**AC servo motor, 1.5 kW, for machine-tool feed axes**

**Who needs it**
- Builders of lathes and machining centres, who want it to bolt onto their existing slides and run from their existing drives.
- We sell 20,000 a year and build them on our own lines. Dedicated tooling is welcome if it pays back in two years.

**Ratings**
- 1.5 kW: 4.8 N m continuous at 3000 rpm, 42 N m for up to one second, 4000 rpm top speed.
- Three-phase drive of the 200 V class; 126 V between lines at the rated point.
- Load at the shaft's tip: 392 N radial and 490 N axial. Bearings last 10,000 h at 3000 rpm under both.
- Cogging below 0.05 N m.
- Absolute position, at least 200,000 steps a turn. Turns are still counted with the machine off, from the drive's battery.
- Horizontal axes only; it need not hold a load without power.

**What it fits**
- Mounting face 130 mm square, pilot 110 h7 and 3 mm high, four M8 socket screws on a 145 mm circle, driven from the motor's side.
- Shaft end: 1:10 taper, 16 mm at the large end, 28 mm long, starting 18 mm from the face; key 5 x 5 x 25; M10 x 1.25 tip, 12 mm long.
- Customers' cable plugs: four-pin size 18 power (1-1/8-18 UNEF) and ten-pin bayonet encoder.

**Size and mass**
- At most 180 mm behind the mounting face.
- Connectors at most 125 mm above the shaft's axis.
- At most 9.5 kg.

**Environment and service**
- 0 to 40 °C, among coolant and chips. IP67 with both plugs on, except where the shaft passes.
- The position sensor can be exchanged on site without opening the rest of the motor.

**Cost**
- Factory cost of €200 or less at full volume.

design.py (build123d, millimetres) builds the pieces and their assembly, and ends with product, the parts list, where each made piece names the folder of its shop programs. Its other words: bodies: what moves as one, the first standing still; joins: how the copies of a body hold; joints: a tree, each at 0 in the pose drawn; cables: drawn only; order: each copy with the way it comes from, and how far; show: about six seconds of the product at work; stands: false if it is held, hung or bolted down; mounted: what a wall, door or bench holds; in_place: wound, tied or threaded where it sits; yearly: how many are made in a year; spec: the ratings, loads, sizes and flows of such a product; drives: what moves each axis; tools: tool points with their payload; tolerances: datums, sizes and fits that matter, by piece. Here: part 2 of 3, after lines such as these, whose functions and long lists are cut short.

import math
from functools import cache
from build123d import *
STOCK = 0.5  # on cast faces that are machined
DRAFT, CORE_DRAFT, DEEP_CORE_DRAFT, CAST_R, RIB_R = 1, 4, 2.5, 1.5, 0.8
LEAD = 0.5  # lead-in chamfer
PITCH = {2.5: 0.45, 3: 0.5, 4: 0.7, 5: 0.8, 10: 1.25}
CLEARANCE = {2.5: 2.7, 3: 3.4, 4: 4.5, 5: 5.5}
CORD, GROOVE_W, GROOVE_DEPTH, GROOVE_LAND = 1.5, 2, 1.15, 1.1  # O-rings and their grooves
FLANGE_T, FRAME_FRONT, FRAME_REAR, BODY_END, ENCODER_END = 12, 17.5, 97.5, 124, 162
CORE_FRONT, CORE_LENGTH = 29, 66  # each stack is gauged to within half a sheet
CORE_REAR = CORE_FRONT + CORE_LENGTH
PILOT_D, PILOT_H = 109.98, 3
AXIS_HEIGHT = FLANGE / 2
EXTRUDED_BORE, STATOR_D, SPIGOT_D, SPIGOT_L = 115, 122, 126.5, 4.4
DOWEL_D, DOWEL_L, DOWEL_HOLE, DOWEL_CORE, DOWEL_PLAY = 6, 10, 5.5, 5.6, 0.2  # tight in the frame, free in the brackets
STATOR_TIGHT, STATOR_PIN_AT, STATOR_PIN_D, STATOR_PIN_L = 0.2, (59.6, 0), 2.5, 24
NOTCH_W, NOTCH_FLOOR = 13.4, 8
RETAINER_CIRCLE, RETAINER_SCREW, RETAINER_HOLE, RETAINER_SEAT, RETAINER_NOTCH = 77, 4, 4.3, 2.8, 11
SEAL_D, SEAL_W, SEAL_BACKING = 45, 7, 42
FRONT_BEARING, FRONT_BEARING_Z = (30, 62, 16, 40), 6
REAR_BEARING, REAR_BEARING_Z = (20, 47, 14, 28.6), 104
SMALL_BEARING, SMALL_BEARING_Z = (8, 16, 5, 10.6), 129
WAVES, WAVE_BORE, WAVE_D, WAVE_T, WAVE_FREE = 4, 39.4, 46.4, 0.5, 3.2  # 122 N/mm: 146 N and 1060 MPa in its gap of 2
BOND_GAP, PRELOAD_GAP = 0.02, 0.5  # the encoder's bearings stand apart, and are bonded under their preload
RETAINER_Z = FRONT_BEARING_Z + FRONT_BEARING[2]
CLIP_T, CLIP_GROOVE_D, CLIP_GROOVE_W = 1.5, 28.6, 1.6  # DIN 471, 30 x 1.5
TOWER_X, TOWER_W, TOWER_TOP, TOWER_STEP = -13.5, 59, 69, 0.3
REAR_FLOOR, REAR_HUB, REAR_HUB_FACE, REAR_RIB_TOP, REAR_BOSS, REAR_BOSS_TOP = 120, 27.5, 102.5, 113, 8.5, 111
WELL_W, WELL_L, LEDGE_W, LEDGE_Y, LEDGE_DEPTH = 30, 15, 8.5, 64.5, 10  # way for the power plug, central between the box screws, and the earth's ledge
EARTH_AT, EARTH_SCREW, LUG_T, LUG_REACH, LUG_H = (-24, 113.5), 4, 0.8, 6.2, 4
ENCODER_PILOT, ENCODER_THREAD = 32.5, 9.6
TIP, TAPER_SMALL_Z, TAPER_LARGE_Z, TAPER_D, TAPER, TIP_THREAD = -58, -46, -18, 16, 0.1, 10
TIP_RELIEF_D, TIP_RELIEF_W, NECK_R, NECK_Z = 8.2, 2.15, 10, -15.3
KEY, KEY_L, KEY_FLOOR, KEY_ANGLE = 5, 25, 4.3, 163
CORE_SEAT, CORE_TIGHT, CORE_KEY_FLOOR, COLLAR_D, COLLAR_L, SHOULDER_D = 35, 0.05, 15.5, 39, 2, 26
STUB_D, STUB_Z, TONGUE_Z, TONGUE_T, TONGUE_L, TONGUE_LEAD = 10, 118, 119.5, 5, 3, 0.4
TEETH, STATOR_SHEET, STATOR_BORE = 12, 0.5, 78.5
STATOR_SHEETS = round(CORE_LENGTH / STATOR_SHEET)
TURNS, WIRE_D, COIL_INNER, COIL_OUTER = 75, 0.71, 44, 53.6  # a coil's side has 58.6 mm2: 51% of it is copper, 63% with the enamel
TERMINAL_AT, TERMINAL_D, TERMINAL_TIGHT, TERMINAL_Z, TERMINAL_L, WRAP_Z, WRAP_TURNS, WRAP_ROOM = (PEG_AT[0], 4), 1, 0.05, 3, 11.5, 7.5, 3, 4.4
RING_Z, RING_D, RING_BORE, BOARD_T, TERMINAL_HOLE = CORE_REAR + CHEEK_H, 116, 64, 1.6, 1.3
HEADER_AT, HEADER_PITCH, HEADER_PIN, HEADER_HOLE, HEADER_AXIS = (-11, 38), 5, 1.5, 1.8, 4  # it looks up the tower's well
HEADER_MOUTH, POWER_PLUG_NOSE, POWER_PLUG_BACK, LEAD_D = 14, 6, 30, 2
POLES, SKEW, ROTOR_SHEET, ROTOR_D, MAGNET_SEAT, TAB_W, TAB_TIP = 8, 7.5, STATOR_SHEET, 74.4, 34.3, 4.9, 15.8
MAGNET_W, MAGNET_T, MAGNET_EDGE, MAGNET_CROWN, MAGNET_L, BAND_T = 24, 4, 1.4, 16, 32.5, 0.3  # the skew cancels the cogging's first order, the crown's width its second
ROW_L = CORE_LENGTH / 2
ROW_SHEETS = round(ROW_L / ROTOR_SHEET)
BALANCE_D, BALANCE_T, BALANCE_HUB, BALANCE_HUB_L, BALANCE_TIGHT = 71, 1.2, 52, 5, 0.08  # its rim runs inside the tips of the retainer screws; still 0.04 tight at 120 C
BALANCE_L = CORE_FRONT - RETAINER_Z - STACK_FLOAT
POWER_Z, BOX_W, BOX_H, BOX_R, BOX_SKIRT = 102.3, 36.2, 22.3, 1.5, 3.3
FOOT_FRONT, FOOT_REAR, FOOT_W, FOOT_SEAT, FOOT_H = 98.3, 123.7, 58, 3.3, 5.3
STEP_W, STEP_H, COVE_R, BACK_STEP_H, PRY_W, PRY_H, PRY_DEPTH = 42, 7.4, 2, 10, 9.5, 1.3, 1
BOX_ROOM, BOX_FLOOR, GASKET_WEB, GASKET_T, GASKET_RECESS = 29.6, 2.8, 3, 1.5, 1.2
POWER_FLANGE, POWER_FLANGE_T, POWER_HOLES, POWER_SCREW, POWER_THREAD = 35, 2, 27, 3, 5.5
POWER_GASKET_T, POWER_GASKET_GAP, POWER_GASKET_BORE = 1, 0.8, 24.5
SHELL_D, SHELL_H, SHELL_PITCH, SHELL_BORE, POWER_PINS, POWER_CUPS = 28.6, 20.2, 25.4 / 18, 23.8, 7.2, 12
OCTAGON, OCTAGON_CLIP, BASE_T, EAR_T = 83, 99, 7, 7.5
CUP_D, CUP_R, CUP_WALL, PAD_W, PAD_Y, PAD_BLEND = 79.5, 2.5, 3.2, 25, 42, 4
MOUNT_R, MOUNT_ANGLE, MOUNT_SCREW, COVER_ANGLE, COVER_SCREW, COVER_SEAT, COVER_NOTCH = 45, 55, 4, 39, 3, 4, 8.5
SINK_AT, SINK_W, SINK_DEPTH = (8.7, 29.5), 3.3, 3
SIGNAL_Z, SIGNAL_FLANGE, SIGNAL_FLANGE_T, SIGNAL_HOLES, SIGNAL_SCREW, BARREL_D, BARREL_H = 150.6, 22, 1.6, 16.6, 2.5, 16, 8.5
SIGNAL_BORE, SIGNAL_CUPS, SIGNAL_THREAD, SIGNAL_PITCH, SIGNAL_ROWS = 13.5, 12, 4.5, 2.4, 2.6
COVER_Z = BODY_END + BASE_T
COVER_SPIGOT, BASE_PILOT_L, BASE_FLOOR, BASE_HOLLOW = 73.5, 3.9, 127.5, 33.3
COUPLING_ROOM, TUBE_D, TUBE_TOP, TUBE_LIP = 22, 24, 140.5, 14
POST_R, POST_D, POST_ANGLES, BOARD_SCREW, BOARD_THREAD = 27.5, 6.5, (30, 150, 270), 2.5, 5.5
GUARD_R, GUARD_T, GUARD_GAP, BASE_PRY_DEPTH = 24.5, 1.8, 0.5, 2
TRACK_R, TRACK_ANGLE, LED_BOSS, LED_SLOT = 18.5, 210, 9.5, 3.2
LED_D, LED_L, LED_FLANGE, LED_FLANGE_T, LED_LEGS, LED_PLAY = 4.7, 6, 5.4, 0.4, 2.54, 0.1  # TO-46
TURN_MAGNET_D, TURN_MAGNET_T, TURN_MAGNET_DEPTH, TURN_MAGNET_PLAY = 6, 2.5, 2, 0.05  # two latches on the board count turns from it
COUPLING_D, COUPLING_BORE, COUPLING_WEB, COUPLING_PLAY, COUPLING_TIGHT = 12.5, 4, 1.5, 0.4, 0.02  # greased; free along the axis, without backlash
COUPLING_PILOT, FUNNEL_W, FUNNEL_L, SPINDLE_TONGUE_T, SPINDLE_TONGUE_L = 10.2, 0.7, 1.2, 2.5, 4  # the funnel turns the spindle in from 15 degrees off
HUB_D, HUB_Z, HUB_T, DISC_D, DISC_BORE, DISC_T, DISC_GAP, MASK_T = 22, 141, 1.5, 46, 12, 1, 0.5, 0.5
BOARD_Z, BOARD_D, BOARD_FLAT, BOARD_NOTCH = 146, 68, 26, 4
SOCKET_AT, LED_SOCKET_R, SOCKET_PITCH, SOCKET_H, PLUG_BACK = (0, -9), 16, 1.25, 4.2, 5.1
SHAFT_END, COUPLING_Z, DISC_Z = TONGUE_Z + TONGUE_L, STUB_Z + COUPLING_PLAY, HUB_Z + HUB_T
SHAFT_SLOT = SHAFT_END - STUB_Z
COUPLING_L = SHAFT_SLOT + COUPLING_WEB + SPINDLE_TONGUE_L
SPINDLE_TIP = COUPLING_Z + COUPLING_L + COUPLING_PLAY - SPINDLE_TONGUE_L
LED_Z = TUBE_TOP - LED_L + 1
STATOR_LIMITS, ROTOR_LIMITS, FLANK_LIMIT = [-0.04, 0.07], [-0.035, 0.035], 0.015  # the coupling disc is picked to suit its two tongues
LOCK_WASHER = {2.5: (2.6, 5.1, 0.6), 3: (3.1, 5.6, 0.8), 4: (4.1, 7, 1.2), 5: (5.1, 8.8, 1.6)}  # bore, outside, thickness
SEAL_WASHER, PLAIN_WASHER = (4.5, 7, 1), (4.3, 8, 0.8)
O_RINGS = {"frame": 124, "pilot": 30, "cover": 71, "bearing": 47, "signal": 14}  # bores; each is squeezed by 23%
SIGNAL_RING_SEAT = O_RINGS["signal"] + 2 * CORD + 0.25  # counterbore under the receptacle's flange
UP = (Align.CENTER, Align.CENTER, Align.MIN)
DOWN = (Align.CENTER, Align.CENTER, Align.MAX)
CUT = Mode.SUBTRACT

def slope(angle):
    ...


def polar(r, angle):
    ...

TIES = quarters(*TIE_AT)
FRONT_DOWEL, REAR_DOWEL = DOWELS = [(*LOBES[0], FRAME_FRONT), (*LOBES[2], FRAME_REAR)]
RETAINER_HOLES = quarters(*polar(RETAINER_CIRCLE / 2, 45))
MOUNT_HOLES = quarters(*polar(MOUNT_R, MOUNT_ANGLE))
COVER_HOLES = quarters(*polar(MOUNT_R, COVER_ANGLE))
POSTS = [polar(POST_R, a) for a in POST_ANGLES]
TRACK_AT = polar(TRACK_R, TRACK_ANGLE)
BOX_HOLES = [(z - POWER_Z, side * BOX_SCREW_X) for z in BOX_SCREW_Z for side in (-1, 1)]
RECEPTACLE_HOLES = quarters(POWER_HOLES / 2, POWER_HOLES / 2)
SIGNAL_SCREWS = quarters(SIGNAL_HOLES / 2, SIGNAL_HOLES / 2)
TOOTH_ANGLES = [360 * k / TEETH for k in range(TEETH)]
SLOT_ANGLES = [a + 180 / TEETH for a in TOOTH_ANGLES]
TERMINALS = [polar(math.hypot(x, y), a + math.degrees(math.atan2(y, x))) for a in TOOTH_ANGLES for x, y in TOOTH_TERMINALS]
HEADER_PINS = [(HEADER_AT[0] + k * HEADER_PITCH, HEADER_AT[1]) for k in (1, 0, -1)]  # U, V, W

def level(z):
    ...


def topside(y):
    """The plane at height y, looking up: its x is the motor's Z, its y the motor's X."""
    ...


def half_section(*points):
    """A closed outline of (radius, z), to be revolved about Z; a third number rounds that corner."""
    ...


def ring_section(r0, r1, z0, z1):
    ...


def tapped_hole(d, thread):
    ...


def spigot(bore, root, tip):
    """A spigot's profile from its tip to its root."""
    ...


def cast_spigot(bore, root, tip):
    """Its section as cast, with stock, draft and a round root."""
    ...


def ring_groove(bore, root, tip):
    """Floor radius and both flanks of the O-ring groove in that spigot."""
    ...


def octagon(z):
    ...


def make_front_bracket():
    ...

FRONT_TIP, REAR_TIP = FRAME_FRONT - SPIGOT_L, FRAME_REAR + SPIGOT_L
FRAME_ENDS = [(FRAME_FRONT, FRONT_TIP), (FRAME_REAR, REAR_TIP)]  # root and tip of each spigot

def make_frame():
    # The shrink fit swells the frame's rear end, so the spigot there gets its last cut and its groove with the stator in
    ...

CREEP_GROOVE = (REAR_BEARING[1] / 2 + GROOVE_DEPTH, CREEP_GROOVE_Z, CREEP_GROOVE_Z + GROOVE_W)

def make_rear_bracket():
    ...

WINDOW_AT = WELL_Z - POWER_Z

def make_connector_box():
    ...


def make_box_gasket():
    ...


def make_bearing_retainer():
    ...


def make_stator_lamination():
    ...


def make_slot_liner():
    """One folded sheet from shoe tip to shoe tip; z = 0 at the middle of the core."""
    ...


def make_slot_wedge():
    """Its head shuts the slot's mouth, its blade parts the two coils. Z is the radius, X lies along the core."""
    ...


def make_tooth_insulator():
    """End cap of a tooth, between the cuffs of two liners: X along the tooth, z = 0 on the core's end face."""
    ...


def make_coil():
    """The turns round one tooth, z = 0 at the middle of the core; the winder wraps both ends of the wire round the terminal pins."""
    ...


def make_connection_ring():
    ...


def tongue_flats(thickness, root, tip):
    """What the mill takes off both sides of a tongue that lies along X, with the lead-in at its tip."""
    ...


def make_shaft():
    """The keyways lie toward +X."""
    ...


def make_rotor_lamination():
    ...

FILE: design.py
def make_magnet():
    crown = MAGNET_SEAT + MAGNET_T
    shoulder = math.sqrt(crown**2 - (MAGNET_CROWN / 2) ** 2)
    with BuildPart() as magnet:
        with BuildSketch():
            with BuildLine():
                Polyline((shoulder, MAGNET_CROWN / 2), (MAGNET_SEAT + MAGNET_EDGE, MAGNET_W / 2), (MAGNET_SEAT, MAGNET_W / 2), (MAGNET_SEAT, -MAGNET_W / 2),
                         (MAGNET_SEAT + MAGNET_EDGE, -MAGNET_W / 2), (shoulder, -MAGNET_CROWN / 2))
                ThreePointArc((shoulder, -MAGNET_CROWN / 2), (crown, 0), (shoulder, MAGNET_CROWN / 2))
            make_face()
        extrude(amount=MAGNET_L / 2, both=True)
    return magnet.part


def make_magnet_band():
    with BuildPart() as band:
        revolve(ring_section(MAGNET_SEAT + MAGNET_T, MAGNET_SEAT + MAGNET_T + BAND_T, 0, CORE_LENGTH), Axis.Z)
    return band.part


BALANCE_NOSE_R, BALANCE_BORE_R = FRONT_BEARING[3] / 2, (CORE_SEAT + CORE_TIGHT - BALANCE_TIGHT) / 2
BALANCE_OUTSIDE = [(BALANCE_NOSE_R - 0.3, BALANCE_L), (BALANCE_NOSE_R, BALANCE_L - 0.3), (BALANCE_NOSE_R, BALANCE_HUB_L), (BALANCE_HUB / 2, BALANCE_HUB_L), (BALANCE_HUB / 2, BALANCE_T),
                   (BALANCE_D / 2, BALANCE_T), (BALANCE_D / 2, 0)]
BALANCE_BORE = [(BALANCE_BORE_R + LEAD, BALANCE_L), (BALANCE_BORE_R, BALANCE_L - LEAD), (BALANCE_BORE_R, LEAD), (BALANCE_BORE_R + LEAD, 0)]


def make_balance_ring():
    with BuildPart() as ring:
        revolve(half_section(*BALANCE_OUTSIDE, *BALANCE_BORE[::-1]), Axis.Z)
    return ring.part


# ======== Encoder

BASE_TIP = BODY_END - BASE_PILOT_L
BASE_PILOT_PROFILE = spigot(ENCODER_PILOT, BODY_END, BASE_TIP)
BASE_GROOVE = ring_groove(ENCODER_PILOT, BODY_END + 0.3, BASE_TIP)
SMALL_SEAT_END = SMALL_BEARING_Z + 2 * SMALL_BEARING[2] + PRELOAD_GAP
SMALL_BEARINGS = (SMALL_SEAT_END - SMALL_BEARING[2], SMALL_BEARING_Z)
SMALL_SEAT_R = (SMALL_BEARING[1] + BOND_GAP) / 2
BASE_SEAT = [(SMALL_SEAT_R + LEAD, SMALL_BEARING_Z - LEAD), (SMALL_SEAT_R, SMALL_BEARING_Z), (SMALL_SEAT_R, SMALL_SEAT_END),
             (TUBE_LIP / 2, SMALL_SEAT_END), (TUBE_LIP / 2, TUBE_TOP)]
COVER_SPIGOT_PROFILE = spigot(COVER_SPIGOT, COVER_Z, COVER_Z + SPIGOT_L)
COVER_GROOVE = ring_groove(COVER_SPIGOT, COVER_Z, COVER_Z + SPIGOT_L)
COVER_BORE = [(COVER_SPIGOT / 2 + LEAD, COVER_Z), (COVER_SPIGOT / 2, COVER_Z + 2 * LEAD), (COVER_SPIGOT / 2, COVER_Z + SPIGOT_L + LEAD), (CUP_D / 2 - CUP_WALL - LEAD, COVER_Z + SPIGOT_L + 2 * LEAD)]


@cache
def base_casting():
    face, back, tip, rim = BODY_END - STOCK, COVER_Z + STOCK, BASE_TIP - STOCK, COVER_Z + SPIGOT_L + STOCK
    core = slope(DEEP_CORE_DRAFT)
    with BuildPart() as casting:
        extrude(octagon(face), back - face, taper=2 * DRAFT)
        revolve(cast_spigot(ENCODER_PILOT, face, tip), Axis.Z)
        # Spigot of the cover, bearing tube, posts of the board and holder of the LED
        revolve(cast_spigot(COVER_SPIGOT, back, rim), Axis.Z)
        revolve(half_section((0, rim), (BASE_HOLLOW + 0.5, rim), (BASE_HOLLOW, BASE_FLOOR, 1), (0, BASE_FLOOR)), Axis.Z, mode=CUT)
        revolve(half_section((0, BASE_FLOOR), (TUBE_D / 2 + 3.4, BASE_FLOOR), (TUBE_D / 2 + 0.4, BASE_FLOOR + 4, CAST_R), (TUBE_D / 2, TUBE_TOP), (0, TUBE_TOP)), Axis.Z)
        with Locations(*[(x, y, BASE_FLOOR) for x, y in POSTS]):
            Cone(POST_D / 2 + core * (BOARD_Z - BASE_FLOOR), POST_D / 2, BOARD_Z + STOCK - BASE_FLOOR, align=UP)
        # A wall between the upper posts keeps the harness off the code disc
        crest, foot = BOARD_Z - GUARD_GAP, core * (BOARD_Z - BASE_FLOOR)
        guard = half_section((GUARD_R - foot, BASE_FLOOR), (GUARD_R + GUARD_T + foot, BASE_FLOOR), (GUARD_R + GUARD_T, crest), (GUARD_R, crest))
        revolve(Rot(0, 0, POST_ANGLES[0]) * guard, Axis.Z, POST_ANGLES[1] - POST_ANGLES[0])
        with BuildSketch(level(BASE_FLOOR)):
            with PolarLocations(TRACK_R - LED_BOSS / 2, 1, TRACK_ANGLE):
                SlotCenterToCenter(LED_BOSS, LED_BOSS)
        extrude(amount=TUBE_TOP - BASE_FLOOR, taper=DEEP_CORE_DRAFT)
        with BuildSketch(level(TUBE_TOP)):
            with PolarLocations(TRACK_R + LED_BOSS / 2 - 0.5, 1, TRACK_ANGLE):
                SlotCenterToCenter(LED_BOSS, LED_SLOT + 0.8)
        extrude(amount=BASE_FLOOR + 1.5 - TUBE_TOP, taper=2, mode=CUT)
        # Slots above and below for prying the cover off its greased O-ring
        with BuildSketch(level(back)):
            with GridLocations(0, OCTAGON, 1, 2):
                RectangleRounded(PRY_W, 2 * BASE_PRY_DEPTH, 1)
        extrude(amount=-PRY_H - STOCK, taper=CORE_DRAFT, mode=CUT)
        seat, lip = SMALL_BEARING[1] / 2 - 0.3, TUBE_LIP / 2 - STOCK
        revolve(half_section((0, tip), (COUPLING_ROOM / 2 + 0.5, tip), (COUPLING_ROOM / 2 - 0.4, SMALL_BEARING_Z - LEAD, 0.6), (seat, SMALL_BEARING_Z - LEAD), (seat - 0.5, SMALL_SEAT_END - STOCK, 0.6),
                             (lip, SMALL_SEAT_END - STOCK), (lip - 0.2, TUBE_TOP), (0, TUBE_TOP)), Axis.Z, mode=CUT)
    return casting.part


def make_encoder_base():
    with BuildPart() as base:
        add(base_casting())
        revolve(half_section((0, BASE_TIP), *BASE_PILOT_PROFILE, (OCTAGON, BODY_END), (OCTAGON, 110), (0, 110)), Axis.Z, mode=CUT)
        revolve(ring_section(BASE_GROOVE[0], ENCODER_PILOT / 2, *BASE_GROOVE[1:]), Axis.Z, mode=CUT)
        revolve(half_section((BASE_HOLLOW, COVER_Z + SPIGOT_L), *COVER_SPIGOT_PROFILE, (OCTAGON, COVER_Z), (OCTAGON, BOARD_Z), (BASE_HOLLOW, BOARD_Z)), Axis.Z, mode=CUT)
        revolve(ring_section(COVER_GROOVE[0], COVER_SPIGOT / 2, *COVER_GROOVE[1:]), Axis.Z, mode=CUT)
        revolve(half_section((0, BASE_SEAT[0][1]), *BASE_SEAT, (0, TUBE_TOP)), Axis.Z, mode=CUT)
        split(bisect_by=level(BOARD_Z), keep=Keep.BOTTOM)
        for places, d in ((MOUNT_HOLES, CLEARANCE[MOUNT_SCREW]), (COVER_HOLES, COVER_SCREW)):
            with Locations(*[(x, y, BODY_END) for x, y in places]):
                Cylinder(d / 2, BASE_T, align=UP, mode=CUT)
        with Locations(*[(x, y, BOARD_Z) for x, y in POSTS]):
            add(tapped_hole(BOARD_SCREW, BOARD_THREAD), mode=CUT)
        with Locations((*TRACK_AT, LED_Z)):
            Cylinder((LED_FLANGE + LED_PLAY) / 2, LED_L, align=UP, mode=CUT)
    return base.part


@cache
def cover_casting():
    face, ear = COVER_Z - STOCK, COVER_Z + EAR_T
    with BuildPart() as room:
        with BuildSketch(level(face)):
            Circle(CUP_D / 2 - CUP_WALL)
        extrude(amount=ENCODER_END - CUP_R - face, taper=2 * DRAFT)
        fillet(room.edges().group_by(Axis.Z)[-1], CAST_R)
        # Pads behind the two sinks
        with BuildSketch(level(ENCODER_END - CUP_R)):
            with GridLocations(2 * SINK_AT[0], 0, 2, 1):
                with Locations((0, SINK_AT[1] + 3)):
                    RectangleRounded(SINK_W + 4, SINK_W + 10, 1.5)
        extrude(amount=1 - SINK_DEPTH, taper=CORE_DRAFT, mode=CUT)
    with BuildPart() as casting:
        # The cup, blended into the pad of the receptacle
        with BuildSketch(level(face)) as cup:
            Circle(CUP_D / 2)
            with Locations((0, PAD_Y)):
                Rectangle(PAD_W, PAD_W)
            fillet([v for v in cup.vertices() if 0 < v.Y < PAD_Y], PAD_BLEND)
        extrude(amount=ENCODER_END - face, taper=DRAFT)
        fillet(casting.edges().group_by(Axis.Z)[-1], CUP_R)
        split(bisect_by=Plane((0, PAD_Y + 0.3, ENCODER_END), z_dir=(0, 1, slope(DRAFT))), keep=Keep.BOTTOM)
        extrude(octagon(face), ear - face, taper=DRAFT)
        add(room.part, mode=CUT)
        with BuildSketch(level(ENCODER_END)):
            with Locations(*[(side * SINK_AT[0], SINK_AT[1]) for side in (-1, 1)]):
                RectangleRounded(SINK_W, SINK_W, 0.5)
        extrude(amount=-SINK_DEPTH, taper=CORE_DRAFT, mode=CUT)
        with BuildSketch(level(ear)):
            with PolarLocations(MOUNT_R + COVER_NOTCH / 2, 4, COVER_ANGLE):
                SlotCenterToCenter(COVER_NOTCH, COVER_NOTCH)
        extrude(amount=COVER_SEAT - EAR_T, taper=CORE_DRAFT, mode=CUT)
    return casting.part


def make_encoder_cover():
    with BuildPart() as cover:
        add(cover_casting())
        revolve(half_section((0, BODY_END), (OCTAGON, BODY_END), (OCTAGON, COVER_Z), *COVER_BORE, (0, COVER_BORE[-1][1])), Axis.Z, mode=CUT)
        split(bisect_by=topside(PAD_Y), keep=Keep.BOTTOM)
        for places, d in ((MOUNT_HOLES, CLEARANCE[MOUNT_SCREW]), (COVER_HOLES, CLEARANCE[COVER_SCREW])):
            with Locations(*[(x, y, COVER_Z) for x, y in places]):
                Cylinder(d / 2, EAR_T, align=UP, mode=CUT)
        with Locations(topside(PAD_Y)):
            with Locations((SIGNAL_Z, 0)):
                Cylinder(SIGNAL_BORE / 2, SIGNAL_CUPS, align=DOWN, mode=CUT)
                Cylinder(SIGNAL_RING_SEAT / 2, GROOVE_DEPTH, align=DOWN, mode=CUT)
                with Locations(*SIGNAL_SCREWS):
                    add(tapped_hole(SIGNAL_SCREW, SIGNAL_THREAD), mode=CUT)
    return cover.part


SPINDLE_R = (SMALL_BEARING[0] - BOND_GAP) / 2
SPINDLE_FRONT = [(SPINDLE_R - LEAD, SPINDLE_TIP), (SPINDLE_R, SPINDLE_TIP + LEAD), (SPINDLE_R, SMALL_SEAT_END), (SPINDLE_R + 1, SMALL_SEAT_END), (SPINDLE_R + 1, HUB_Z), (HUB_D / 2, HUB_Z), (HUB_D / 2, DISC_Z)]
SPINDLE_END = DISC_Z + 1.5
SPINDLE_REAR = [(DISC_BORE / 2 - 0.33, SPINDLE_END), (DISC_BORE / 2 - 0.03, SPINDLE_END - 0.3), (DISC_BORE / 2 - 0.03, DISC_Z), (HUB_D / 2, DISC_Z)]


def make_encoder_spindle():
    """Its tongue lies along Y, across the shaft's."""
    with BuildPart() as spindle:
        revolve(half_section((0, SPINDLE_TIP), *SPINDLE_FRONT, *SPINDLE_REAR[-2::-1], (0, SPINDLE_END)), Axis.Z)
        add(tongue_flats(SPINDLE_TONGUE_T, SPINDLE_TIP + SPINDLE_TONGUE_L, SPINDLE_TIP), rotation=(0, 0, 90), mode=CUT)
        with Locations((0, 0, SPINDLE_END)):
            Cylinder((TURN_MAGNET_D + TURN_MAGNET_PLAY) / 2, TURN_MAGNET_DEPTH, align=DOWN, mode=CUT)
    return spindle.part


def make_coupling_disc(stock=0):
    """Oldham disc: a slot with a funnel in each face, at right angles, which springs on its tongue; its skirt centres it on the shaft's stub. stock: left on the flanks for the mill."""
    parting, skirt = SHAFT_SLOT + COUPLING_WEB / 2, TONGUE_Z - STUB_Z
    lean = slope(DRAFT) * parting
    with BuildPart() as disc:
        revolve(half_section((COUPLING_PILOT / 2 + 0.2, 0), (COUPLING_D / 2 - lean, 0), (COUPLING_D / 2, parting), (COUPLING_D / 2 - lean, COUPLING_L), (COUPLING_BORE / 2 + lean, COUPLING_L),
                             (COUPLING_BORE / 2, parting), (COUPLING_BORE / 2 + lean, skirt), (COUPLING_PILOT / 2, skirt)), Axis.Z)
        for plane, tongue, mouth, floor, flare in ((Plane.YZ, TONGUE_T, skirt, SHAFT_SLOT, 0.5), (Plane.XZ, SPINDLE_TONGUE_T, COUPLING_L, COUPLING_L - SPINDLE_TONGUE_L, 1)):
            flank, way = (tongue - COUPLING_TIGHT) / 2, math.copysign(1, floor - mouth)
            half = [(flank + flare * FUNNEL_W, mouth - way * skirt), (flank + flare * FUNNEL_W, mouth), (flank - stock, mouth + way * FUNNEL_L * (flare + stock / FUNNEL_W)), (flank - stock, floor)]
            with BuildSketch(plane):
                Polygon(*half, *[(-x, z) for x, z in half[::-1]], align=None)
            extrude(amount=COUPLING_D, both=True, mode=CUT)
    return disc.part


def encoder_board_outline():
    with BuildSketch() as outline:
        Circle(BOARD_D / 2)
        with Locations((0, BOARD_FLAT)):
            Rectangle(BOARD_D, BOARD_D, align=(Align.CENTER, Align.MIN), mode=CUT)
        with PolarLocations(BOARD_D / 2, 1, TRACK_ANGLE):
            SlotCenterToCenter(2 * BOARD_NOTCH + 1, BOARD_NOTCH, mode=CUT)
    return outline.sketch


def make_encoder_board():
    with BuildPart() as board:
        extrude(encoder_board_outline(), BOARD_T)
        with Locations(*POSTS):
            Cylinder(CLEARANCE[BOARD_SCREW] / 2, BOARD_T, align=UP, mode=CUT)
    return board.part


# ======== Bought parts

def make_plain_ring(bore, outside, thickness):
    with BuildPart() as ring:
        revolve(ring_section(bore / 2, outside / 2, 0, thickness), Axis.Z)
    return ring.part


def make_inner_ring(bore, outside, width, inner):
    edge = width / 20
    with BuildPart() as ring:
        revolve(half_section((bore / 2 + edge, 0), (inner / 2, 0), (inner / 2, width), (bore / 2 + edge, width), (bore / 2, width - edge), (bore / 2, edge)), Axis.Z)
        with Locations((0, 0, width / 2)):
            Torus((bore + outside) / 4, (outside - bore) / 7 + 0.03, mode=CUT)
    return ring.part


def make_outer_ring(bore, outside, width, inner):
    """With the balls and both seals."""
    edge, race, lip = width / 20, (outside - inner + bore) / 2, inner / 2 + 0.05
    with BuildPart() as ring:
        revolve(half_section((race, 0), (outside / 2 - edge, 0), (outside / 2, edge), (outside / 2, width - edge), (outside / 2 - edge, width), (race, width),
                             (race, width - 0.3), (lip, width - 0.3), (lip, 0.3), (race, 0.3)), Axis.Z)
        with Locations((0, 0, width / 2)):
            Torus((bore + outside) / 4, (outside - bore) / 7)
    return ring.part


def make_o_ring(bore):
    with BuildPart() as ring:
        Torus((bore + CORD) / 2, CORD / 2)
    return ring.part


def make_oil_seal():
    """Its open side, with the garter spring, faces the machine."""
    r, outer = FRONT_BEARING[0] / 2, SEAL_D / 2
    with BuildPart() as seal:
        revolve(half_section((outer - 1.6, 0.3), (outer - 1.3, 0), (outer - 0.5, 0), (outer + 0.1, 0.7), (outer + 0.1, SEAL_W - 0.7), (outer - 0.5, SEAL_W), (r + 0.1, SEAL_W), (r + 1, SEAL_W - 1.6),
                             (r - 0.2, 2.4), (r + 0.7, 1.2), (r + 2.2, 1.2), (r + 2.2, SEAL_W - 1.8), (outer - 1.6, SEAL_W - 1.8)), Axis.Z)
        with Locations((0, 0, 2.7)):
            Torus(r + 2.4, 0.9)
    return seal.part


def make_circlip():
    with BuildPart() as clip:
        with BuildSketch():
            with Locations((0, -0.8)):
                Circle(CLIP_GROOVE_D / 2 + 2.7)
            with PolarLocations(CLIP_GROOVE_D / 2 + 2.4, 2, 80, 40):
                Circle(2.5)
                Circle(1, mode=CUT)
            Circle(CLIP_GROOVE_D / 2, mode=CUT)
            Rectangle(1.5, CLIP_GROOVE_D, align=(Align.CENTER, Align.MIN), mode=CUT)
        extrude(amount=CLIP_T)
    return clip.part


def make_wave_washer():
    """As fitted, and drawn 0.2 into the bearing that it presses on."""
    rise = REAR_FLOOR - REAR_BEARING_Z - REAR_BEARING[2] + 0.2
    with BuildPart() as washer:
        rims = [Edge.make_spline([Vector(*polar(d / 2, a), (rise - WAVE_T) * (1 + math.cos(math.radians(WAVES * a))) / 2 - rise) for a in range(0, 360, 15)], periodic=True) for d in (WAVE_BORE, WAVE_D)]
        add(Solid.extrude(Face.make_surface_from_curves(*rims), (0, 0, WAVE_T)))
    return washer.part


def shank(d, length):
    return [(0, -length), (0.38 * d, -length), (d / 2, 0.12 * d - length), (d / 2, 0)]


def make_cap_screw(d, length):
    head, key = {3: (5.5, 2.5), 4: (7, 3), 5: (8.5, 4)}[d]
    with BuildPart() as screw:
        revolve(half_section(*shank(d, length), (head / 2, 0), (head / 2, 0.9 * d), (0.45 * head, d), (0, d)), Axis.Z)
        with BuildSketch(level(d)):
            RegularPolygon(key / 2, 6, major_radius=False)
        extrude(amount=-0.55 * d, mode=CUT)
    return screw.part


def make_pan_screw(d, length):
    head, height = {2.5: (5, 2.1), 4: (8, 3.1)}[d]
    with BuildPart() as screw:
        with BuildSketch(Plane.XZ) as section:
            Polygon(*shank(d, length), (head / 2, 0), (head / 2, height), (0, height), align=None)
            fillet(section.vertices().group_by(Axis.Y)[-1].sort_by(Axis.X)[-1], 0.55 * height)
        revolve(axis=Axis.Z)
        for turn in (0, 90):
            with BuildSketch(Plane.XZ.rotated((0, 0, turn))):
                Polygon((-0.27 * head, height), (-0.08 * head, 0.4 * height), (0.08 * head, 0.4 * height), (0.27 * head, height), align=None)
            extrude(amount=0.055 * head, both=True, mode=CUT)
    return screw.part


def make_dowel(d, length):
    with BuildPart() as dowel:
        Cylinder(d / 2, length, align=UP)
        chamfer(dowel.edges().filter_by(GeomType.CIRCLE), d / 10)
    return dowel.part


def make_key():
    with BuildPart() as key:
        Box(KEY, KEY, KEY_L - 0.2, align=(Align.MIN, Align.CENTER, Align.MIN))
        chamfer(key.edges().filter_by(Axis.Z), 0.2)
    return key.part


NUT_FLATS, NUT_H, TIP_WASHER = 17, 10, (10.5, 21, 1.6)


def make_lock_nut():
    corner, hexagon = NUT_FLATS / math.sqrt(3), 0.75 * NUT_H
    with BuildPart() as nut:
        with BuildSketch():
            RegularPolygon(NUT_FLATS / 2, 6, major_radius=False)
        extrude(amount=NUT_H)
        revolve(half_section((TIP_THREAD / 2, 0), (NUT_FLATS / 2 - 0.2, 0), (corner + 0.1, 0.9), (corner + 0.1, hexagon - 0.9), (NUT_FLATS / 2 - 0.2, hexagon), (NUT_FLATS / 2 - 0.4, NUT_H - 1),
                             (NUT_FLATS / 2 - 1.2, NUT_H), (NUT_FLATS / 2 - 2.2, NUT_H), (NUT_FLATS / 2 - 2.4, NUT_H - 0.8), (TIP_THREAD / 2, NUT_H - 0.8)), Axis.Z, mode=Mode.INTERSECT)
    return nut.part


def square_flange(side, holes, hole):
    with BuildSketch() as flange:
        RectangleRounded(side, side, side / 6 - 2.6)
        with GridLocations(holes, holes, 2, 2):
            Circle(hole / 2, mode=CUT)
    return flange.sketch


def make_receptacle_gasket():
    with BuildPart() as gasket:
        extrude(square_flange(POWER_FLANGE, POWER_HOLES, 3.2), POWER_GASKET_T / 2, both=True)
        Hole(POWER_GASKET_BORE / 2)
    return gasket.part


def make_power_receptacle():
    r, start, floor = SHELL_D / 2, POWER_FLANGE_T + 3, POWER_FLANGE_T + 2
    crests = [point for k in range(9) for z in [start + k * SHELL_PITCH] for point in ((r, z), (r - 0.75, z + 0.45 * SHELL_PITCH), (r, z + 0.9 * SHELL_PITCH))]
    with BuildPart() as receptacle:
        extrude(square_flange(POWER_FLANGE, POWER_HOLES, 3.2), POWER_FLANGE_T)
        revolve(half_section((0, -7), (12, -7), (12, 0), (r, 0), *crests, (r, SHELL_H - 2.4), (r - 1, SHELL_H - 1.6), (r - 1, SHELL_H - 0.3), (r - 1.3, SHELL_H), (SHELL_BORE / 2, SHELL_H),
                             (SHELL_BORE / 2, floor), (0, floor)), Axis.Z)
        with Locations((-SHELL_BORE / 2, 0, floor)):  # polarising key
            Box(2.4, 2, SHELL_H - floor - 2, align=UP)
        with GridLocations(POWER_PINS, POWER_PINS, 2, 2):  # pins, and their solder cups
            with Locations((0, 0, floor)):
                Cylinder(1.2, SHELL_H - floor - 3.3, align=UP)
            with Locations((0, 0, SHELL_H - 3.3)):
                Sphere(1.19)
            Cylinder(1.8, POWER_CUPS, align=DOWN)
    return receptacle.part

def make_signal_receptacle():
    r, floor = BARREL_D / 2, SIGNAL_FLANGE_T + 1
    with BuildPart() as receptacle:
        extrude(square_flange(SIGNAL_FLANGE, SIGNAL_HOLES, CLEARANCE[SIGNAL_SCREW]), SIGNAL_FLANGE_T)
        revolve(half_section((0, -9), (6.4, -9), (6.4, 0), (r, 0), (r, BARREL_H - 0.4), (r - 0.4, BARREL_H), (r - 1.6, BARREL_H), (r - 1.6, floor), (0, floor)), Axis.Z)
        with Locations((0, 0, floor + 1)):  # bayonet grooves
            with PolarLocations(r, 3, 270):
                Box(1.4, 2.2, BARREL_H, align=UP, mode=CUT)
        with Locations(*[(SIGNAL_PITCH * (k - (count - 1) / 2), SIGNAL_ROWS * row) for row, count in ((-1, 3), (0, 4), (1, 3)) for k in range(count)]):
            with Locations((0, 0, -SIGNAL_CUPS)):
                Cylinder(0.5, SIGNAL_CUPS + BARREL_H - 2, align=UP)
    return receptacle.part


@cache
def make_header_pin():
    """Up from under the board, then along +Y into the plug."""
    with BuildPart() as contact:
        with BuildLine(Plane.YZ):
            FilletPolyline((0, -BOARD_T - 1), (0, HEADER_AXIS), (HEADER_MOUTH - 1, HEADER_AXIS), radius=HEADER_PIN)
        with BuildSketch(level(-BOARD_T - 1)):
            Circle(HEADER_PIN / 2)
        sweep()
    return contact.part


def make_power_header():
    """Right-angle header: origin at its middle pin on the board, mouth toward +Y."""
    with BuildPart() as header:
        with Locations((0, HEADER_MOUTH, 0)):
            Box(17, HEADER_MOUTH + HEADER_PIN, HEADER_AXIS + 3, align=(Align.CENTER, Align.MAX, Align.MIN))
        with Locations((0, HEADER_MOUTH, HEADER_AXIS)):
            Box(14.2, 2 * POWER_PLUG_NOSE, 4.2, mode=CUT)
            chamfer(header.faces().sort_by(Axis.Y)[-1].inner_wires()[0].edges(), LEAD)
            with Locations((HEADER_PITCH / 2, 0, 2.1)):  # keyway
                Box(1.6, 2 * POWER_PLUG_NOSE, 1, mode=CUT)
        with GridLocations(HEADER_PITCH, 0, 3, 1):
            add(make_header_pin(), mode=CUT)
    return header.part


def make_power_plug():
    with BuildPart() as plug:
        with Locations((0, HEADER_MOUTH - POWER_PLUG_NOSE / 2, HEADER_AXIS)):
            Box(14.23, POWER_PLUG_NOSE, 4.23)
            with Locations((HEADER_PITCH / 2, 0, 2.05)):
                Box(1.4, POWER_PLUG_NOSE, 0.9)
        with Locations((0, POWER_PLUG_BACK, HEADER_AXIS)):
            Box(15.5, POWER_PLUG_BACK - HEADER_MOUTH, 5, align=(Align.CENTER, Align.MAX, Align.CENTER))
        with GridLocations(HEADER_PITCH, 0, 3, 1):
            add(make_header_pin(), mode=CUT)
    return plug.part


def make_socket(ways):
    """Side-entry board socket, mouth toward -Y."""
    with BuildPart() as socket:
        Box(ways * SOCKET_PITCH + 3.2, 4.2, SOCKET_H, align=UP)
        with Locations((0, -2.1, SOCKET_H / 2)):
            Box(ways * SOCKET_PITCH + 1.3, 6, 2.7, mode=CUT)
        with Locations((0, -2.1, SOCKET_H)):
            Box(1.6, 6, 2, mode=CUT)
    return socket.part


def make_plug(ways):
    with BuildPart() as plug:
        with Locations((0, -2.1, SOCKET_H / 2)):
            Box(ways * SOCKET_PITCH + 1.33, 6, 2.73)
            Box(1.4, 5, SOCKET_H / 2, align=UP)  # latch and key
    return plug.part


def make_earth_lug():
    with BuildPart() as lug:
        with BuildSketch():
            Circle(4)
            Rectangle(LUG_REACH, 3.4, align=(Align.MAX, Align.CENTER))
            Circle(2.15, mode=CUT)
        extrude(amount=LUG_T)
        with Locations((-LUG_REACH, 0, 0)):
            Cylinder(1.9, LUG_H, align=UP)
    return lug.part


def make_led():
    """The index tab of its flange lies toward +X, in the holder's slot."""
    with BuildPart() as led:
        Cylinder(LED_D / 2, LED_L, align=UP)
        fillet(led.edges().group_by(Axis.Z)[-1], 1.5)
        with BuildSketch():
            Circle(LED_FLANGE / 2)
            Rectangle(LED_FLANGE / 2 + 1, 1, align=(Align.MIN, Align.CENTER))
        extrude(amount=LED_FLANGE_T)
        with PolarLocations(LED_LEGS / 2, 2, 45):
            Cylinder(0.22, 1.2, align=DOWN)
    return led.part


def make_turn_magnet():
    with BuildPart() as magnet:
        Cylinder(TURN_MAGNET_D / 2, TURN_MAGNET_T, align=UP)
        chamfer(magnet.edges().filter_by(GeomType.CIRCLE), 0.2)
    return magnet.part


def make_chip(length, width, height):
    with BuildPart() as chip:
        Box(length, width, height, align=UP)
    return chip.part


# ======== Where things stand

MOTOR = Location(Plane.YZ) * Pos(0, AXIS_HEIGHT, 0)
ROTOR = MOTOR * Rot(0, 0, KEY_ANGLE)
BOX = Pos(POWER_Z, TOWER_X, AXIS_HEIGHT + TOWER_TOP)
POWER = BOX * Pos(0, 0, BOX_H + POWER_GASKET_GAP)
SIGNAL = Pos(SIGNAL_Z, 0, AXIS_HEIGHT + PAD_Y)
EARTH = Pos(EARTH_AT[1], EARTH_AT[0], AXIS_HEIGHT + LEDGE_Y)
HEADER = MOTOR * Pos(*HEADER_AT, RING_Z + BOARD_T)
SOCKET = MOTOR * Pos(*SOCKET_AT, BOARD_Z + BOARD_T)
LED_SOCKET = MOTOR * Pos(*polar(LED_SOCKET_R, TRACK_ANGLE), BOARD_Z + BOARD_T) * Rot(0, 0, TRACK_ANGLE + 90)
TRACK = MOTOR * Pos(*TRACK_AT) * Rot(0, 0, TRACK_ANGLE)
OVER = Rot(180, 0, 0)
MID_CORE = Pos(0, 0, CORE_FRONT + CORE_LENGTH / 2)
MASK_Z = DISC_Z + DISC_T + DISC_GAP

if __name__ == "__main__":
    stator_lamination, rotor_lamination, insulator, coil, magnet = make_stator_lamination(), make_rotor_lamination(), make_tooth_insulator(), make_coil(), make_magnet()
    balance_ring, frame_o_ring, seal_washer = make_balance_ring(), make_o_ring(O_RINGS["frame"]), make_plain_ring(*SEAL_WASHER)
    liner, wedge, terminal = make_slot_liner(), make_slot_wedge(), make_dowel(TERMINAL_D, TERMINAL_L)
    dowel, plain_washer = make_dowel(DOWEL_D, DOWEL_L), make_plain_ring(*PLAIN_WASHER)
    small_inner, small_outer = make_inner_ring(*SMALL_BEARING), make_outer_ring(*SMALL_BEARING)
    washer = {d: make_plain_ring(*sizes) for d, sizes in LOCK_WASHER.items()}
    under = {d: sizes[2] for d, sizes in LOCK_WASHER.items()}
    front_screw, rear_screw, retainer_screw, box_screw = make_cap_screw(5, 20), make_cap_screw(5, 40), make_cap_screw(4, 25), make_cap_screw(3, 8)
    encoder_screw, cover_screw, small_screw = make_pan_screw(4, 25), make_cap_screw(3, 10), make_pan_screw(2.5, 6)
    assembly = Compound(children=[
        MOTOR * make_frame(),  # Frame-1
        MOTOR * make_front_bracket(),  # Front bracket-1
        MOTOR * make_rear_bracket(),  # Rear bracket-1
        *[MOTOR * Pos(x, y, z - DOWEL_L / 2) * dowel for x, y, z in DOWELS],  # Dowel
        *[MOTOR * Pos(0, 0, sum(ring_groove(SPIGOT_D, *end)[1:]) / 2) * frame_o_ring for end in FRAME_ENDS],  # Frame O-ring
        *[MOTOR * Pos(x, y, z) * washer[5] for z in (NOTCH_FLOOR - under[5], BODY_END) for x, y in TIES],  # Lock washer M5
        *[MOTOR * Pos(x, y, NOTCH_FLOOR - under[5]) * OVER * front_screw for x, y in TIES],  # Front screw
        *[MOTOR * Pos(x, y, BODY_END + under[5]) * rear_screw for x, y in TIES],  # Rear screw
        *[MOTOR * Pos(0, 0, CORE_FRONT + k * STATOR_SHEET) * stator_lamination for k in range(STATOR_SHEETS)],  # Stator lamination
        MOTOR * Pos(*STATOR_PIN_AT, FRONT_TIP) * make_dowel(STATOR_PIN_D, STATOR_PIN_L),  # Stator pin-1
        *[MOTOR * Rot(0, 0, a) * MID_CORE * liner for a in SLOT_ANGLES],  # Slot liner
        *[MOTOR * Rot(0, 0, a) * end * insulator for end in (Pos(0, 0, CORE_FRONT) * OVER, Pos(0, 0, CORE_REAR)) for a in TOOTH_ANGLES],  # Tooth insulator
        *[MOTOR * Pos(x, y, CORE_REAR + TERMINAL_Z) * terminal for x, y in TERMINALS],  # Terminal pin
        *[MOTOR * Rot(0, 0, a) * MID_CORE * coil for a in TOOTH_ANGLES],  # Coil
        *[MOTOR * Rot(0, 0, a) * MID_CORE * Rot(0, 90, 0) * wedge for a in SLOT_ANGLES],  # Slot wedge
        MOTOR * Pos(0, 0, RING_Z) * make_connection_ring(),  # Connection ring-1
        HEADER * make_power_header(),  # Power header-1
        *[HEADER * Pos(k * HEADER_PITCH, 0, 0) * make_header_pin() for k in (-1, 0, 1)],  # Header pin
        HEADER * make_power_plug(),  # Power plug-1
        ROTOR * make_shaft(),  # Shaft-1
        *[ROTOR * row * Pos(0, 0, k * ROTOR_SHEET) * rotor_lamination for row in (Pos(0, 0, CORE_REAR) * OVER, Pos(0, 0, CORE_FRONT)) for k in range(ROW_SHEETS)],  # Rotor lamination
        *[ROTOR * Rot(0, 0, 360 * k / POLES - row * SKEW / 2) * MID_CORE * Pos(0, 0, row * ROW_L / 2) * magnet for row in (1, -1) for k in range(POLES)],  # Magnet
        ROTOR * Pos(0, 0, CORE_FRONT) * make_magnet_band(),  # Magnet band-1
        *[ROTOR * end * balance_ring for end in (Pos(0, 0, CORE_REAR), Pos(0, 0, CORE_FRONT) * OVER)],  # Balance ring
        ROTOR * Pos(KEY_FLOOR, 0, TAPER_SMALL_Z + 0.2) * make_key(),  # Key-1
        ROTOR * Pos(0, 0, TAPER_SMALL_Z) * OVER * make_plain_ring(*TIP_WASHER),  # Shaft washer-1
        ROTOR * Pos(0, 0, TAPER_SMALL_Z - TIP_WASHER[2]) * OVER * make_lock_nut(),  # Lock nut-1
        MOTOR * Pos(0, 0, -PILOT_H) * make_oil_seal(),  # Oil seal-1
        ROTOR * Pos(0, 0, FRONT_BEARING_Z - CLIP_T) * make_circlip(),  # Circlip-1
        ROTOR * Pos(0, 0, FRONT_BEARING_Z) * make_inner_ring(*FRONT_BEARING),  # Front bearing inner-1
        MOTOR * Pos(0, 0, FRONT_BEARING_Z) * make_outer_ring(*FRONT_BEARING),  # Front bearing outer-1
        MOTOR * Pos(0, 0, RETAINER_Z) * make_bearing_retainer(),  # Bearing retainer-1
        *[MOTOR * Pos(x, y, RETAINER_SEAT) * OVER * seal_washer for x, y in RETAINER_HOLES],  # Seal washer
        *[MOTOR * Pos(x, y, RETAINER_SEAT - SEAL_WASHER[2]) * OVER * retainer_screw for x, y in RETAINER_HOLES],  # Retainer screw
        *[MOTOR * Pos(x, y, COVER_Z + EAR_T) * plain_washer for x, y in MOUNT_HOLES],  # Plain washer M4
        *[place * washer[4] for place in (*[MOTOR * Pos(x, y, COVER_Z + EAR_T + PLAIN_WASHER[2]) for x, y in MOUNT_HOLES], EARTH * Pos(0, 0, LUG_T))],  # Lock washer M4
        ROTOR * Pos(0, 0, REAR_BEARING_Z) * make_inner_ring(*REAR_BEARING),  # Rear bearing inner-1
        MOTOR * Pos(0, 0, REAR_BEARING_Z) * make_outer_ring(*REAR_BEARING),  # Rear bearing outer-1
        MOTOR * Pos(0, 0, REAR_FLOOR) * make_wave_washer(),  # Wave washer-1
        MOTOR * Pos(0, 0, sum(CREEP_GROOVE[1:]) / 2) * make_o_ring(O_RINGS["bearing"]),  # Bearing O-ring-1
        EARTH * make_earth_lug(),  # Earth terminal-1
        EARTH * Pos(0, 0, LUG_T + under[4]) * make_pan_screw(EARTH_SCREW, 8),  # Earth screw-1
        BOX * Pos(WINDOW_AT, 0, (GASKET_RECESS - GASKET_T) / 2) * make_box_gasket(),  # Box gasket-1
        BOX * make_connector_box(),  # Connector box-1
        *[BOX * Pos(x, y, FOOT_SEAT + under[3]) * box_screw for x, y in BOX_HOLES],  # Box screw
        POWER * Pos(0, 0, -POWER_GASKET_GAP / 2) * make_receptacle_gasket(),  # Receptacle gasket-1
        POWER * make_power_receptacle(),  # Power receptacle-1
        *[on * Pos(x, y, z) * washer[3] for on, z, holes in ((BOX, FOOT_SEAT, BOX_HOLES), (POWER, POWER_FLANGE_T, RECEPTACLE_HOLES), (MOTOR, COVER_Z + COVER_SEAT, COVER_HOLES)) for x, y in holes],  # Lock washer M3
        *[POWER * Pos(x, y, POWER_FLANGE_T + under[3]) * box_screw for x, y in RECEPTACLE_HOLES],  # Receptacle screw
        ROTOR * Pos(0, 0, COUPLING_Z) * make_coupling_disc(),  # Coupling disc-1
        MOTOR * make_encoder_base(),  # Encoder base-1
        MOTOR * Pos(0, 0, sum(BASE_GROOVE[1:]) / 2) * make_o_ring(O_RINGS["pilot"]),  # Pilot O-ring-1
        *[ROTOR * Pos(0, 0, z) * small_inner for z in SMALL_BEARINGS],  # Encoder bearing inner
        *[MOTOR * Pos(0, 0, z) * small_outer for z in SMALL_BEARINGS],  # Encoder bearing outer
        ROTOR * make_encoder_spindle(),  # Encoder spindle-1
        ROTOR * Pos(0, 0, DISC_Z) * make_plain_ring(DISC_BORE, DISC_D, DISC_T),  # Code disc-1
        ROTOR * Pos(0, 0, SPINDLE_END - TURN_MAGNET_DEPTH) * make_turn_magnet(),  # Turn magnet-1
        TRACK * Pos(0, 0, LED_Z) * make_led(),  # Encoder LED-1
        TRACK * Pos(0, 0, MASK_Z) * make_chip(6, 4, MASK_T),  # Encoder mask-1
        TRACK * Pos(0, 0, MASK_Z + MASK_T) * make_chip(7, 5, BOARD_Z - MASK_Z - MASK_T),  # Photo sensor-1
        MOTOR * Pos(0, 0, BOARD_Z) * make_encoder_board(),  # Encoder board-1
        *[MOTOR * Pos(x, y, BOARD_Z + BOARD_T + under[2.5]) * small_screw for x, y in POSTS],  # Board screw
        SOCKET * make_socket(8),  # Signal socket-1
        SOCKET * make_plug(8),  # Signal plug-1
        LED_SOCKET * make_socket(2),  # LED socket-1
        LED_SOCKET * make_plug(2),  # LED plug-1
        MOTOR * Pos(0, 0, sum(COVER_GROOVE[1:]) / 2) * make_o_ring(O_RINGS["cover"]),  # Cover O-ring-1
        MOTOR * make_encoder_cover(),  # Encoder cover-1
        *[MOTOR * Pos(x, y, COVER_Z + COVER_SEAT + under[3]) * cover_screw for x, y in COVER_HOLES],  # Cover screw
        *[MOTOR * Pos(x, y, COVER_Z + EAR_T + PLAIN_WASHER[2] + under[4]) * encoder_screw for x, y in MOUNT_HOLES],  # Encoder screw
        SIGNAL * Pos(0, 0, -GROOVE_DEPTH / 2) * make_o_ring(O_RINGS["signal"]),  # Signal O-ring-1
        SIGNAL * make_signal_receptacle(),  # Signal receptacle-1
        *[on * Pos(x, y, z) * washer[2.5] for on, z, holes in ((SIGNAL, SIGNAL_FLANGE_T, SIGNAL_SCREWS), (MOTOR, BOARD_Z + BOARD_T, POSTS)) for x, y in holes],  # Lock washer M2.5
        *[SIGNAL * Pos(x, y, SIGNAL_FLANGE_T + under[2.5]) * small_screw for x, y in SIGNAL_SCREWS],  # Signal screw
    ])


def copies(name, count, first=1):
    return [f"{name}-{k}" for k in range(first, first + count)]


def point(x, y, z):
    """From the motor's axes to the product's."""
    return [z, x, y + AXIS_HEIGHT]


def led_lead(side, finish):
    """From a leg of the LED out of its holder, through the board's notch and into the plug."""
    leg, way = LED_LEGS / 2 * math.sin(math.radians(45)), SOCKET_PITCH / 2
    route = [(TRACK_R + side * leg, leg, LED_Z - 1.2, 0, -1), (TRACK_R + 5, way, LED_Z - 5.4, 1, 0), (BOARD_D / 2 - 2, way, LED_Z + 2, 0, 1), (BOARD_D / 2 - 2, way, SOCKET_Z - 4.5, 0, 1),
             (BOARD_D / 2 - 6.5, way, SOCKET_Z, -1, 0), (LED_SOCKET_R + PLUG_BACK, way, SOCKET_Z, -1, 0)]
    along, across = Vector(polar(1, TRACK_ANGLE)), Vector(polar(side, TRACK_ANGLE + 90))
    return {"d": 0.8, "finish": finish,
            "through": [["frame", point(*(along * r + across * aside + Vector(0, 0, z))), [rearward, *polar(outward, TRACK_ANGLE)]] for r, aside, z, outward, rearward in route]}


def signal_lead(way, pin, finish):
    """From a pin of the receptacle in a loop over the board to its way in the plug; the cores lie side by side, and are long enough to be plugged in under the lifted cover."""
    aside = (way - 3.5) * SOCKET_PITCH
    loop = [(8, 11, 4, -60), (20, -12, 4, -90), (10, -24, 1.5, 180), (SOCKET_AT[0], SOCKET_AT[1] - PLUG_BACK, 0, 90)]  # x, y, rise, heading
    start = ["frame", point(pin[1] * SIGNAL_ROWS, PAD_Y - SIGNAL_CUPS, SIGNAL_Z + pin[0] * SIGNAL_PITCH), [0, 0, -1]]
    return {"d": 0.8, "finish": finish, "through": [start, *[["frame", point(x + u, y + v, SOCKET_Z + rise), [0, *polar(1, heading)]] for x, y, rise, heading in loop for u, v in [polar(aside, heading + 90)]]]}


def in_box(x, y, z):
    """From the connector box's axes to the product's."""
    return [POWER_Z + x, TOWER_X + y, AXIS_HEIGHT + TOWER_TOP + z]


def plug_way(way):
    return point(HEADER_PINS[way][0], HEADER_AT[1] + POWER_PLUG_BACK, RING_Z + BOARD_T + HEADER_AXIS)


def power_lead(start, loop, pin, arrival, finish):
    """Up from the plug or the earth terminal, round the inside of the box and into a cup of the receptacle. The loop pays out 40, so that the wired box
    lies beside the tower while plug and earth screw go in. loop: x, y, z, heading and climb in the box; arrival: the heading at the cup."""
    cup = in_box(pin[0] * POWER_PINS / 2, pin[1] * POWER_PINS / 2, BOX_H + POWER_GASKET_GAP - POWER_CUPS)
    return {"d": LEAD_D, "finish": finish,
            "through": [["frame", start, ABOVE], *[["frame", in_box(x, y, z), [*polar(1, heading), slope(climb)]] for x, y, z, heading, climb in loop], ["frame", cup, [*polar(0.45, arrival), 1]]]}


def put(what, way, travel):
    return {"put": [what] if isinstance(what, str) else what, "from": way, "travel": travel}


def stacked(sheets, way):
    return [{"put": sheets[:1]}, *[put(sheet, way, 2) for sheet in sheets[1:]]]


def bought(name, finish, **more):
    return {"bought": name, "finish": finish, **more}


def round_fit(d, z, size):
    """The limits of a diameter on the piece's axis."""
    return {"at": [0, 0, z], "d": d, "size": size}


def flank_fits(x, y, z):
    """The limits of both flanks of a tongue or its slot."""
    return [{"at": [side * x, side * y, z], "place": FLANK_LIMIT} for side in (-1, 1)]


AHEAD, BEHIND, ABOVE = [-1, 0, 0], [1, 0, 0], [0, 0, 1]
STATOR_STACK, ROTOR_STACK = copies("Stator lamination", STATOR_SHEETS), copies("Rotor lamination", 2 * ROW_SHEETS)
ROTOR_ORDER = ROTOR_STACK[:ROW_SHEETS] + ROTOR_STACK[:ROW_SHEETS - 1:-1]
INSULATORS, COILS, MAGNETS = copies("Tooth insulator", 2 * TEETH), copies("Coil", TEETH), copies("Magnet", 2 * POLES)
LINERS, WEDGES, TERMINAL_PINS = copies("Slot liner", TEETH), copies("Slot wedge", TEETH), copies("Terminal pin", len(TERMINALS))
MAGNET_WAYS = [[0, *polar(1, KEY_ANGLE + 360 * k / POLES - row * SKEW / 2)] for row in (1, -1) for k in range(POLES)]
SOCKET_Z = BOARD_Z + BOARD_T + SOCKET_H / 2
FRONT_BEARING_NAME, REAR_BEARING_NAME, SMALL_BEARING_NAME = "ball bearing 6206-2RS, 30 x 62 x 16", "BEARING 6204", "BEARING 688"
PLUG_RATING = "3 poles, keyed, latching, 250 V 30 A, 90 A for a second, 150 C"
HEADER_NAME, HEADER_CONTACTS = f"right-angle board header, {PLUG_RATING}", copies("Header pin", len(HEADER_PINS))

product = {
    "name": "AC servo motor, 1.5 kW, 130 mm flange, taper shaft",
    "yearly": 20000,
    "pieces": {
        "Frame": {"folder": "frame", "material": "aluminium 6063-T6", "finish": "black paint"},
        "Front bracket": {"folder": "front_bracket", "material": "aluminium A380", "finish": "aluminium"},  # bright in front; its edges are painted black
        "Rear bracket": {"folder": "rear_bracket", "material": "aluminium A380", "finish": "black paint"},
        "Connector box": {"folder": "connector_box", "material": "aluminium A380", "finish": "black paint"},
        "Box gasket": {"folder": "box_gasket", "material": "rubber FKM", "finish": "black rubber"},
        "Bearing retainer": {"folder": "bearing_retainer", "material": "structural steel S355", "finish": "zinc steel"},
        "Stator lamination": {"folder": "stator_lamination", "material": "electrical steel M400-50A", "finish": "steel"},
        "Slot liner": {"folder": "slot_liner", "material": "PET", "finish": "white plastic"},  # the film is faced with aramid paper, class F
        "Tooth insulator": {"folder": "tooth_insulator", "material": "PBT-GF30 V0", "finish": "#e3d9a8 plastic"},
        "Slot wedge": {"folder": "slot_wedge", "material": "PBT-GF30 V0", "finish": "#e3d9a8 plastic"},
        "Connection ring": {"folder": "connection_ring", "material": "FR4", "finish": "green plastic"},
        "Shaft": {"folder": "shaft", "material": "steel C45", "finish": "steel", "threads": [{"male": True, "d": TIP_THREAD, "pitch": PITCH[TIP_THREAD], "from": [0, 0, TIP], "to": [0, 0, TAPER_SMALL_Z - TIP_RELIEF_W]}]},
        "Rotor lamination": {"folder": "rotor_lamination", "material": "electrical steel M400-50A", "finish": "steel"},
        "Balance ring": {"folder": "balance_ring", "material": "aluminium 6061-T6", "finish": "aluminium"},
        "Coupling disc": {"folder": "coupling_disc", "material": "PPS-GF40", "finish": "black plastic"},  # a bearing grade with PTFE, which grows with heat hardly more than the tongues
        "Encoder base": {"folder": "encoder_base", "material": "aluminium A380", "finish": "black paint"},
        "Encoder spindle": {"folder": "encoder_spindle", "material": "stainless steel 303", "finish": "stainless steel"},
        "Encoder board": {"folder": "encoder_board", "material": "FR4", "finish": "green plastic"},
        "Encoder cover": {"folder": "encoder_cover", "material": "aluminium A380", "finish": "#303236 paint"},
        "Coil": bought(f"enamelled copper wire {WIRE_D} mm, class H, {TURNS} turns", "copper", material="copper", grams=51),  # the wire is bought; the maker winds and varnishes the coil
        "Terminal pin": bought(f"barbed bobbin pin {TERMINAL_D} x {TERMINAL_L}, tinned", "tin", material="brass", grams=0.08),  # its barbs are not drawn
        "Magnet": bought(f"sintered NdFeB loaf magnet N38EH, {MAGNET_L} x {MAGNET_W} x {MAGNET_T}, nickel plated", "nickel", material="NdFeB", grams=18.9),
        "Magnet band": bought("resin-impregnated glass-fibre banding tape", "#b9a968 plastic", material="glass fibre", grams=9),
        "Front bearing inner": bought(FRONT_BEARING_NAME, "steel", grams=65),
        "Front bearing outer": bought(FRONT_BEARING_NAME, "steel", grams=135),
        "Rear bearing inner": {"bought": REAR_BEARING_NAME},
        "Rear bearing outer": {"bought": REAR_BEARING_NAME},
        "Encoder bearing inner": {"bought": SMALL_BEARING_NAME},
        "Encoder bearing outer": {"bought": SMALL_BEARING_NAME},
        "Oil seal": bought("rotary shaft seal TC 30 x 45 x 7, FKM", "black rubber", material="rubber FKM", grams=9),
        **{f"{place.title()} O-ring": {"bought": f"ORING {bore}x{CORD}", "material": "rubber FKM"} for place, bore in O_RINGS.items()},
        "Circlip": bought("circlip DIN 471 30 x 1.5", "blackened steel", material="spring steel", grams=3.3, flexible=True),
        "Receptacle gasket": bought(f"flange gasket for a shell 18 receptacle, FKM, {POWER_GASKET_T} thick", "black rubber", material="rubber FKM", grams=1.3),
        "Wave washer": bought(f"wave spring washer {WAVE_BORE} x {WAVE_D} x {WAVE_T}, {WAVES} waves, {WAVE_FREE} free height, 146 N at 2", "blackened steel", material="spring steel", grams=1.9, flexible=True),
        "Key": bought("parallel key DIN 6885 B 5 x 5 x 25", "steel", material="steel C45", grams=5),
        "Shaft washer": bought("plain washer JIS B 1256 10 x 21 x 1.6", "zinc steel", material="steel", grams=3),
        "Lock nut": bought("all-metal lock nut M10 x 1.25, 17 across flats", "zinc steel", material="steel", grams=12,
                           threads=[{"male": False, "d": TIP_THREAD, "pitch": PITCH[TIP_THREAD], "from": [0, 0, 0], "to": [0, 0, NUT_H - 0.8]}]),
        "Dowel": {"bought": f"ISO2338 {DOWEL_D}x{DOWEL_L}"},
        "Stator pin": {"bought": f"ISO2338 {STATOR_PIN_D}x{STATOR_PIN_L}"},
        "Seal washer": bought("bonded seal washer M4, 4.5 x 7 x 1, FKM lip", "zinc steel", material="steel", grams=0.2),  # its lip is drawn flat, as squeezed
        "Plain washer M4": bought("plain washer JIS B 1256 4.3 x 8 x 0.8, captive on its screw", "zinc steel", material="steel", grams=0.2),
        **{f"Lock washer M{d}": bought(f"spring lock washer DIN 7980 M{d}, captive on its screw", "zinc steel", material="spring steel") for d in LOCK_WASHER},
        "Front screw": bought("ISO4762 M5x20", "zinc steel"),
        "Rear screw": bought("ISO4762 M5x40", "zinc steel"),
        "Retainer screw": bought("ISO4762 M4x25", "zinc steel"),  # bought with a locking patch on the thread
        "Box screw": bought("ISO4762 M3x8", "zinc steel"),
        "Receptacle screw": bought("ISO4762 M3x8", "zinc steel"),
        "Earth screw": bought("ISO7045 M4x8", "zinc steel"),
        "Encoder screw": bought("ISO7045 M4x25", "zinc steel"),
        "Cover screw": bought("ISO4762 M3x10", "blackened steel"),
        "Board screw": bought("ISO7045 M2.5x6", "zinc steel"),
        "Signal screw": bought("ISO7045 M2.5x6", "zinc steel"),
        "Power receptacle": bought("waterproof power receptacle CE05-2A18-10P, 4 pins, 250 V 23 A", "#3c4046 paint", material="aluminium", grams=30),
        "Signal receptacle": bought("encoder receptacle CM10-R10P, 10 pins, 5 V 3 A", "nickel", material="zinc", grams=13),
        "Power header": bought(HEADER_NAME, "yellow plastic", material="PPS-GF40", grams=2.4),
        "Header pin": bought(HEADER_NAME, "brass", material="brass", grams=0.2),
        "Power plug": bought(f"cable plug, {PLUG_RATING}", "yellow plastic", material="PPS-GF40", grams=3),
        "Earth terminal": bought("earth ring terminal M4, 1.5 mm2, tinned", "tin", material="copper", grams=0.7),
        "Code disc": bought("glass code disc 46 x 12 x 1, chrome tracks, 18 bit", "clear", material="glass", grams=4),
        "Turn magnet": bought(f"NdFeB disc magnet N35SH, {TURN_MAGNET_D} x {TURN_MAGNET_T}, magnetised across", "nickel", material="NdFeB", grams=0.5),
        "Encoder mask": bought("glass reticle 6 x 4 x 0.5, chrome slits", "chrome", material="glass", grams=0.1),
        "Photo sensor": bought("optical encoder sensor chip, 18 bit absolute, 5 V 25 mA", "black plastic", material="epoxy", grams=0.2),
        "Encoder LED": bought("infrared LED 850 nm with collimating lens, TO-46, 20 mA", "nickel", material="steel", grams=0.4),
        "Signal socket": bought("board socket JST GH, 8 ways, side entry", "white plastic", material="PA6", grams=0.3),
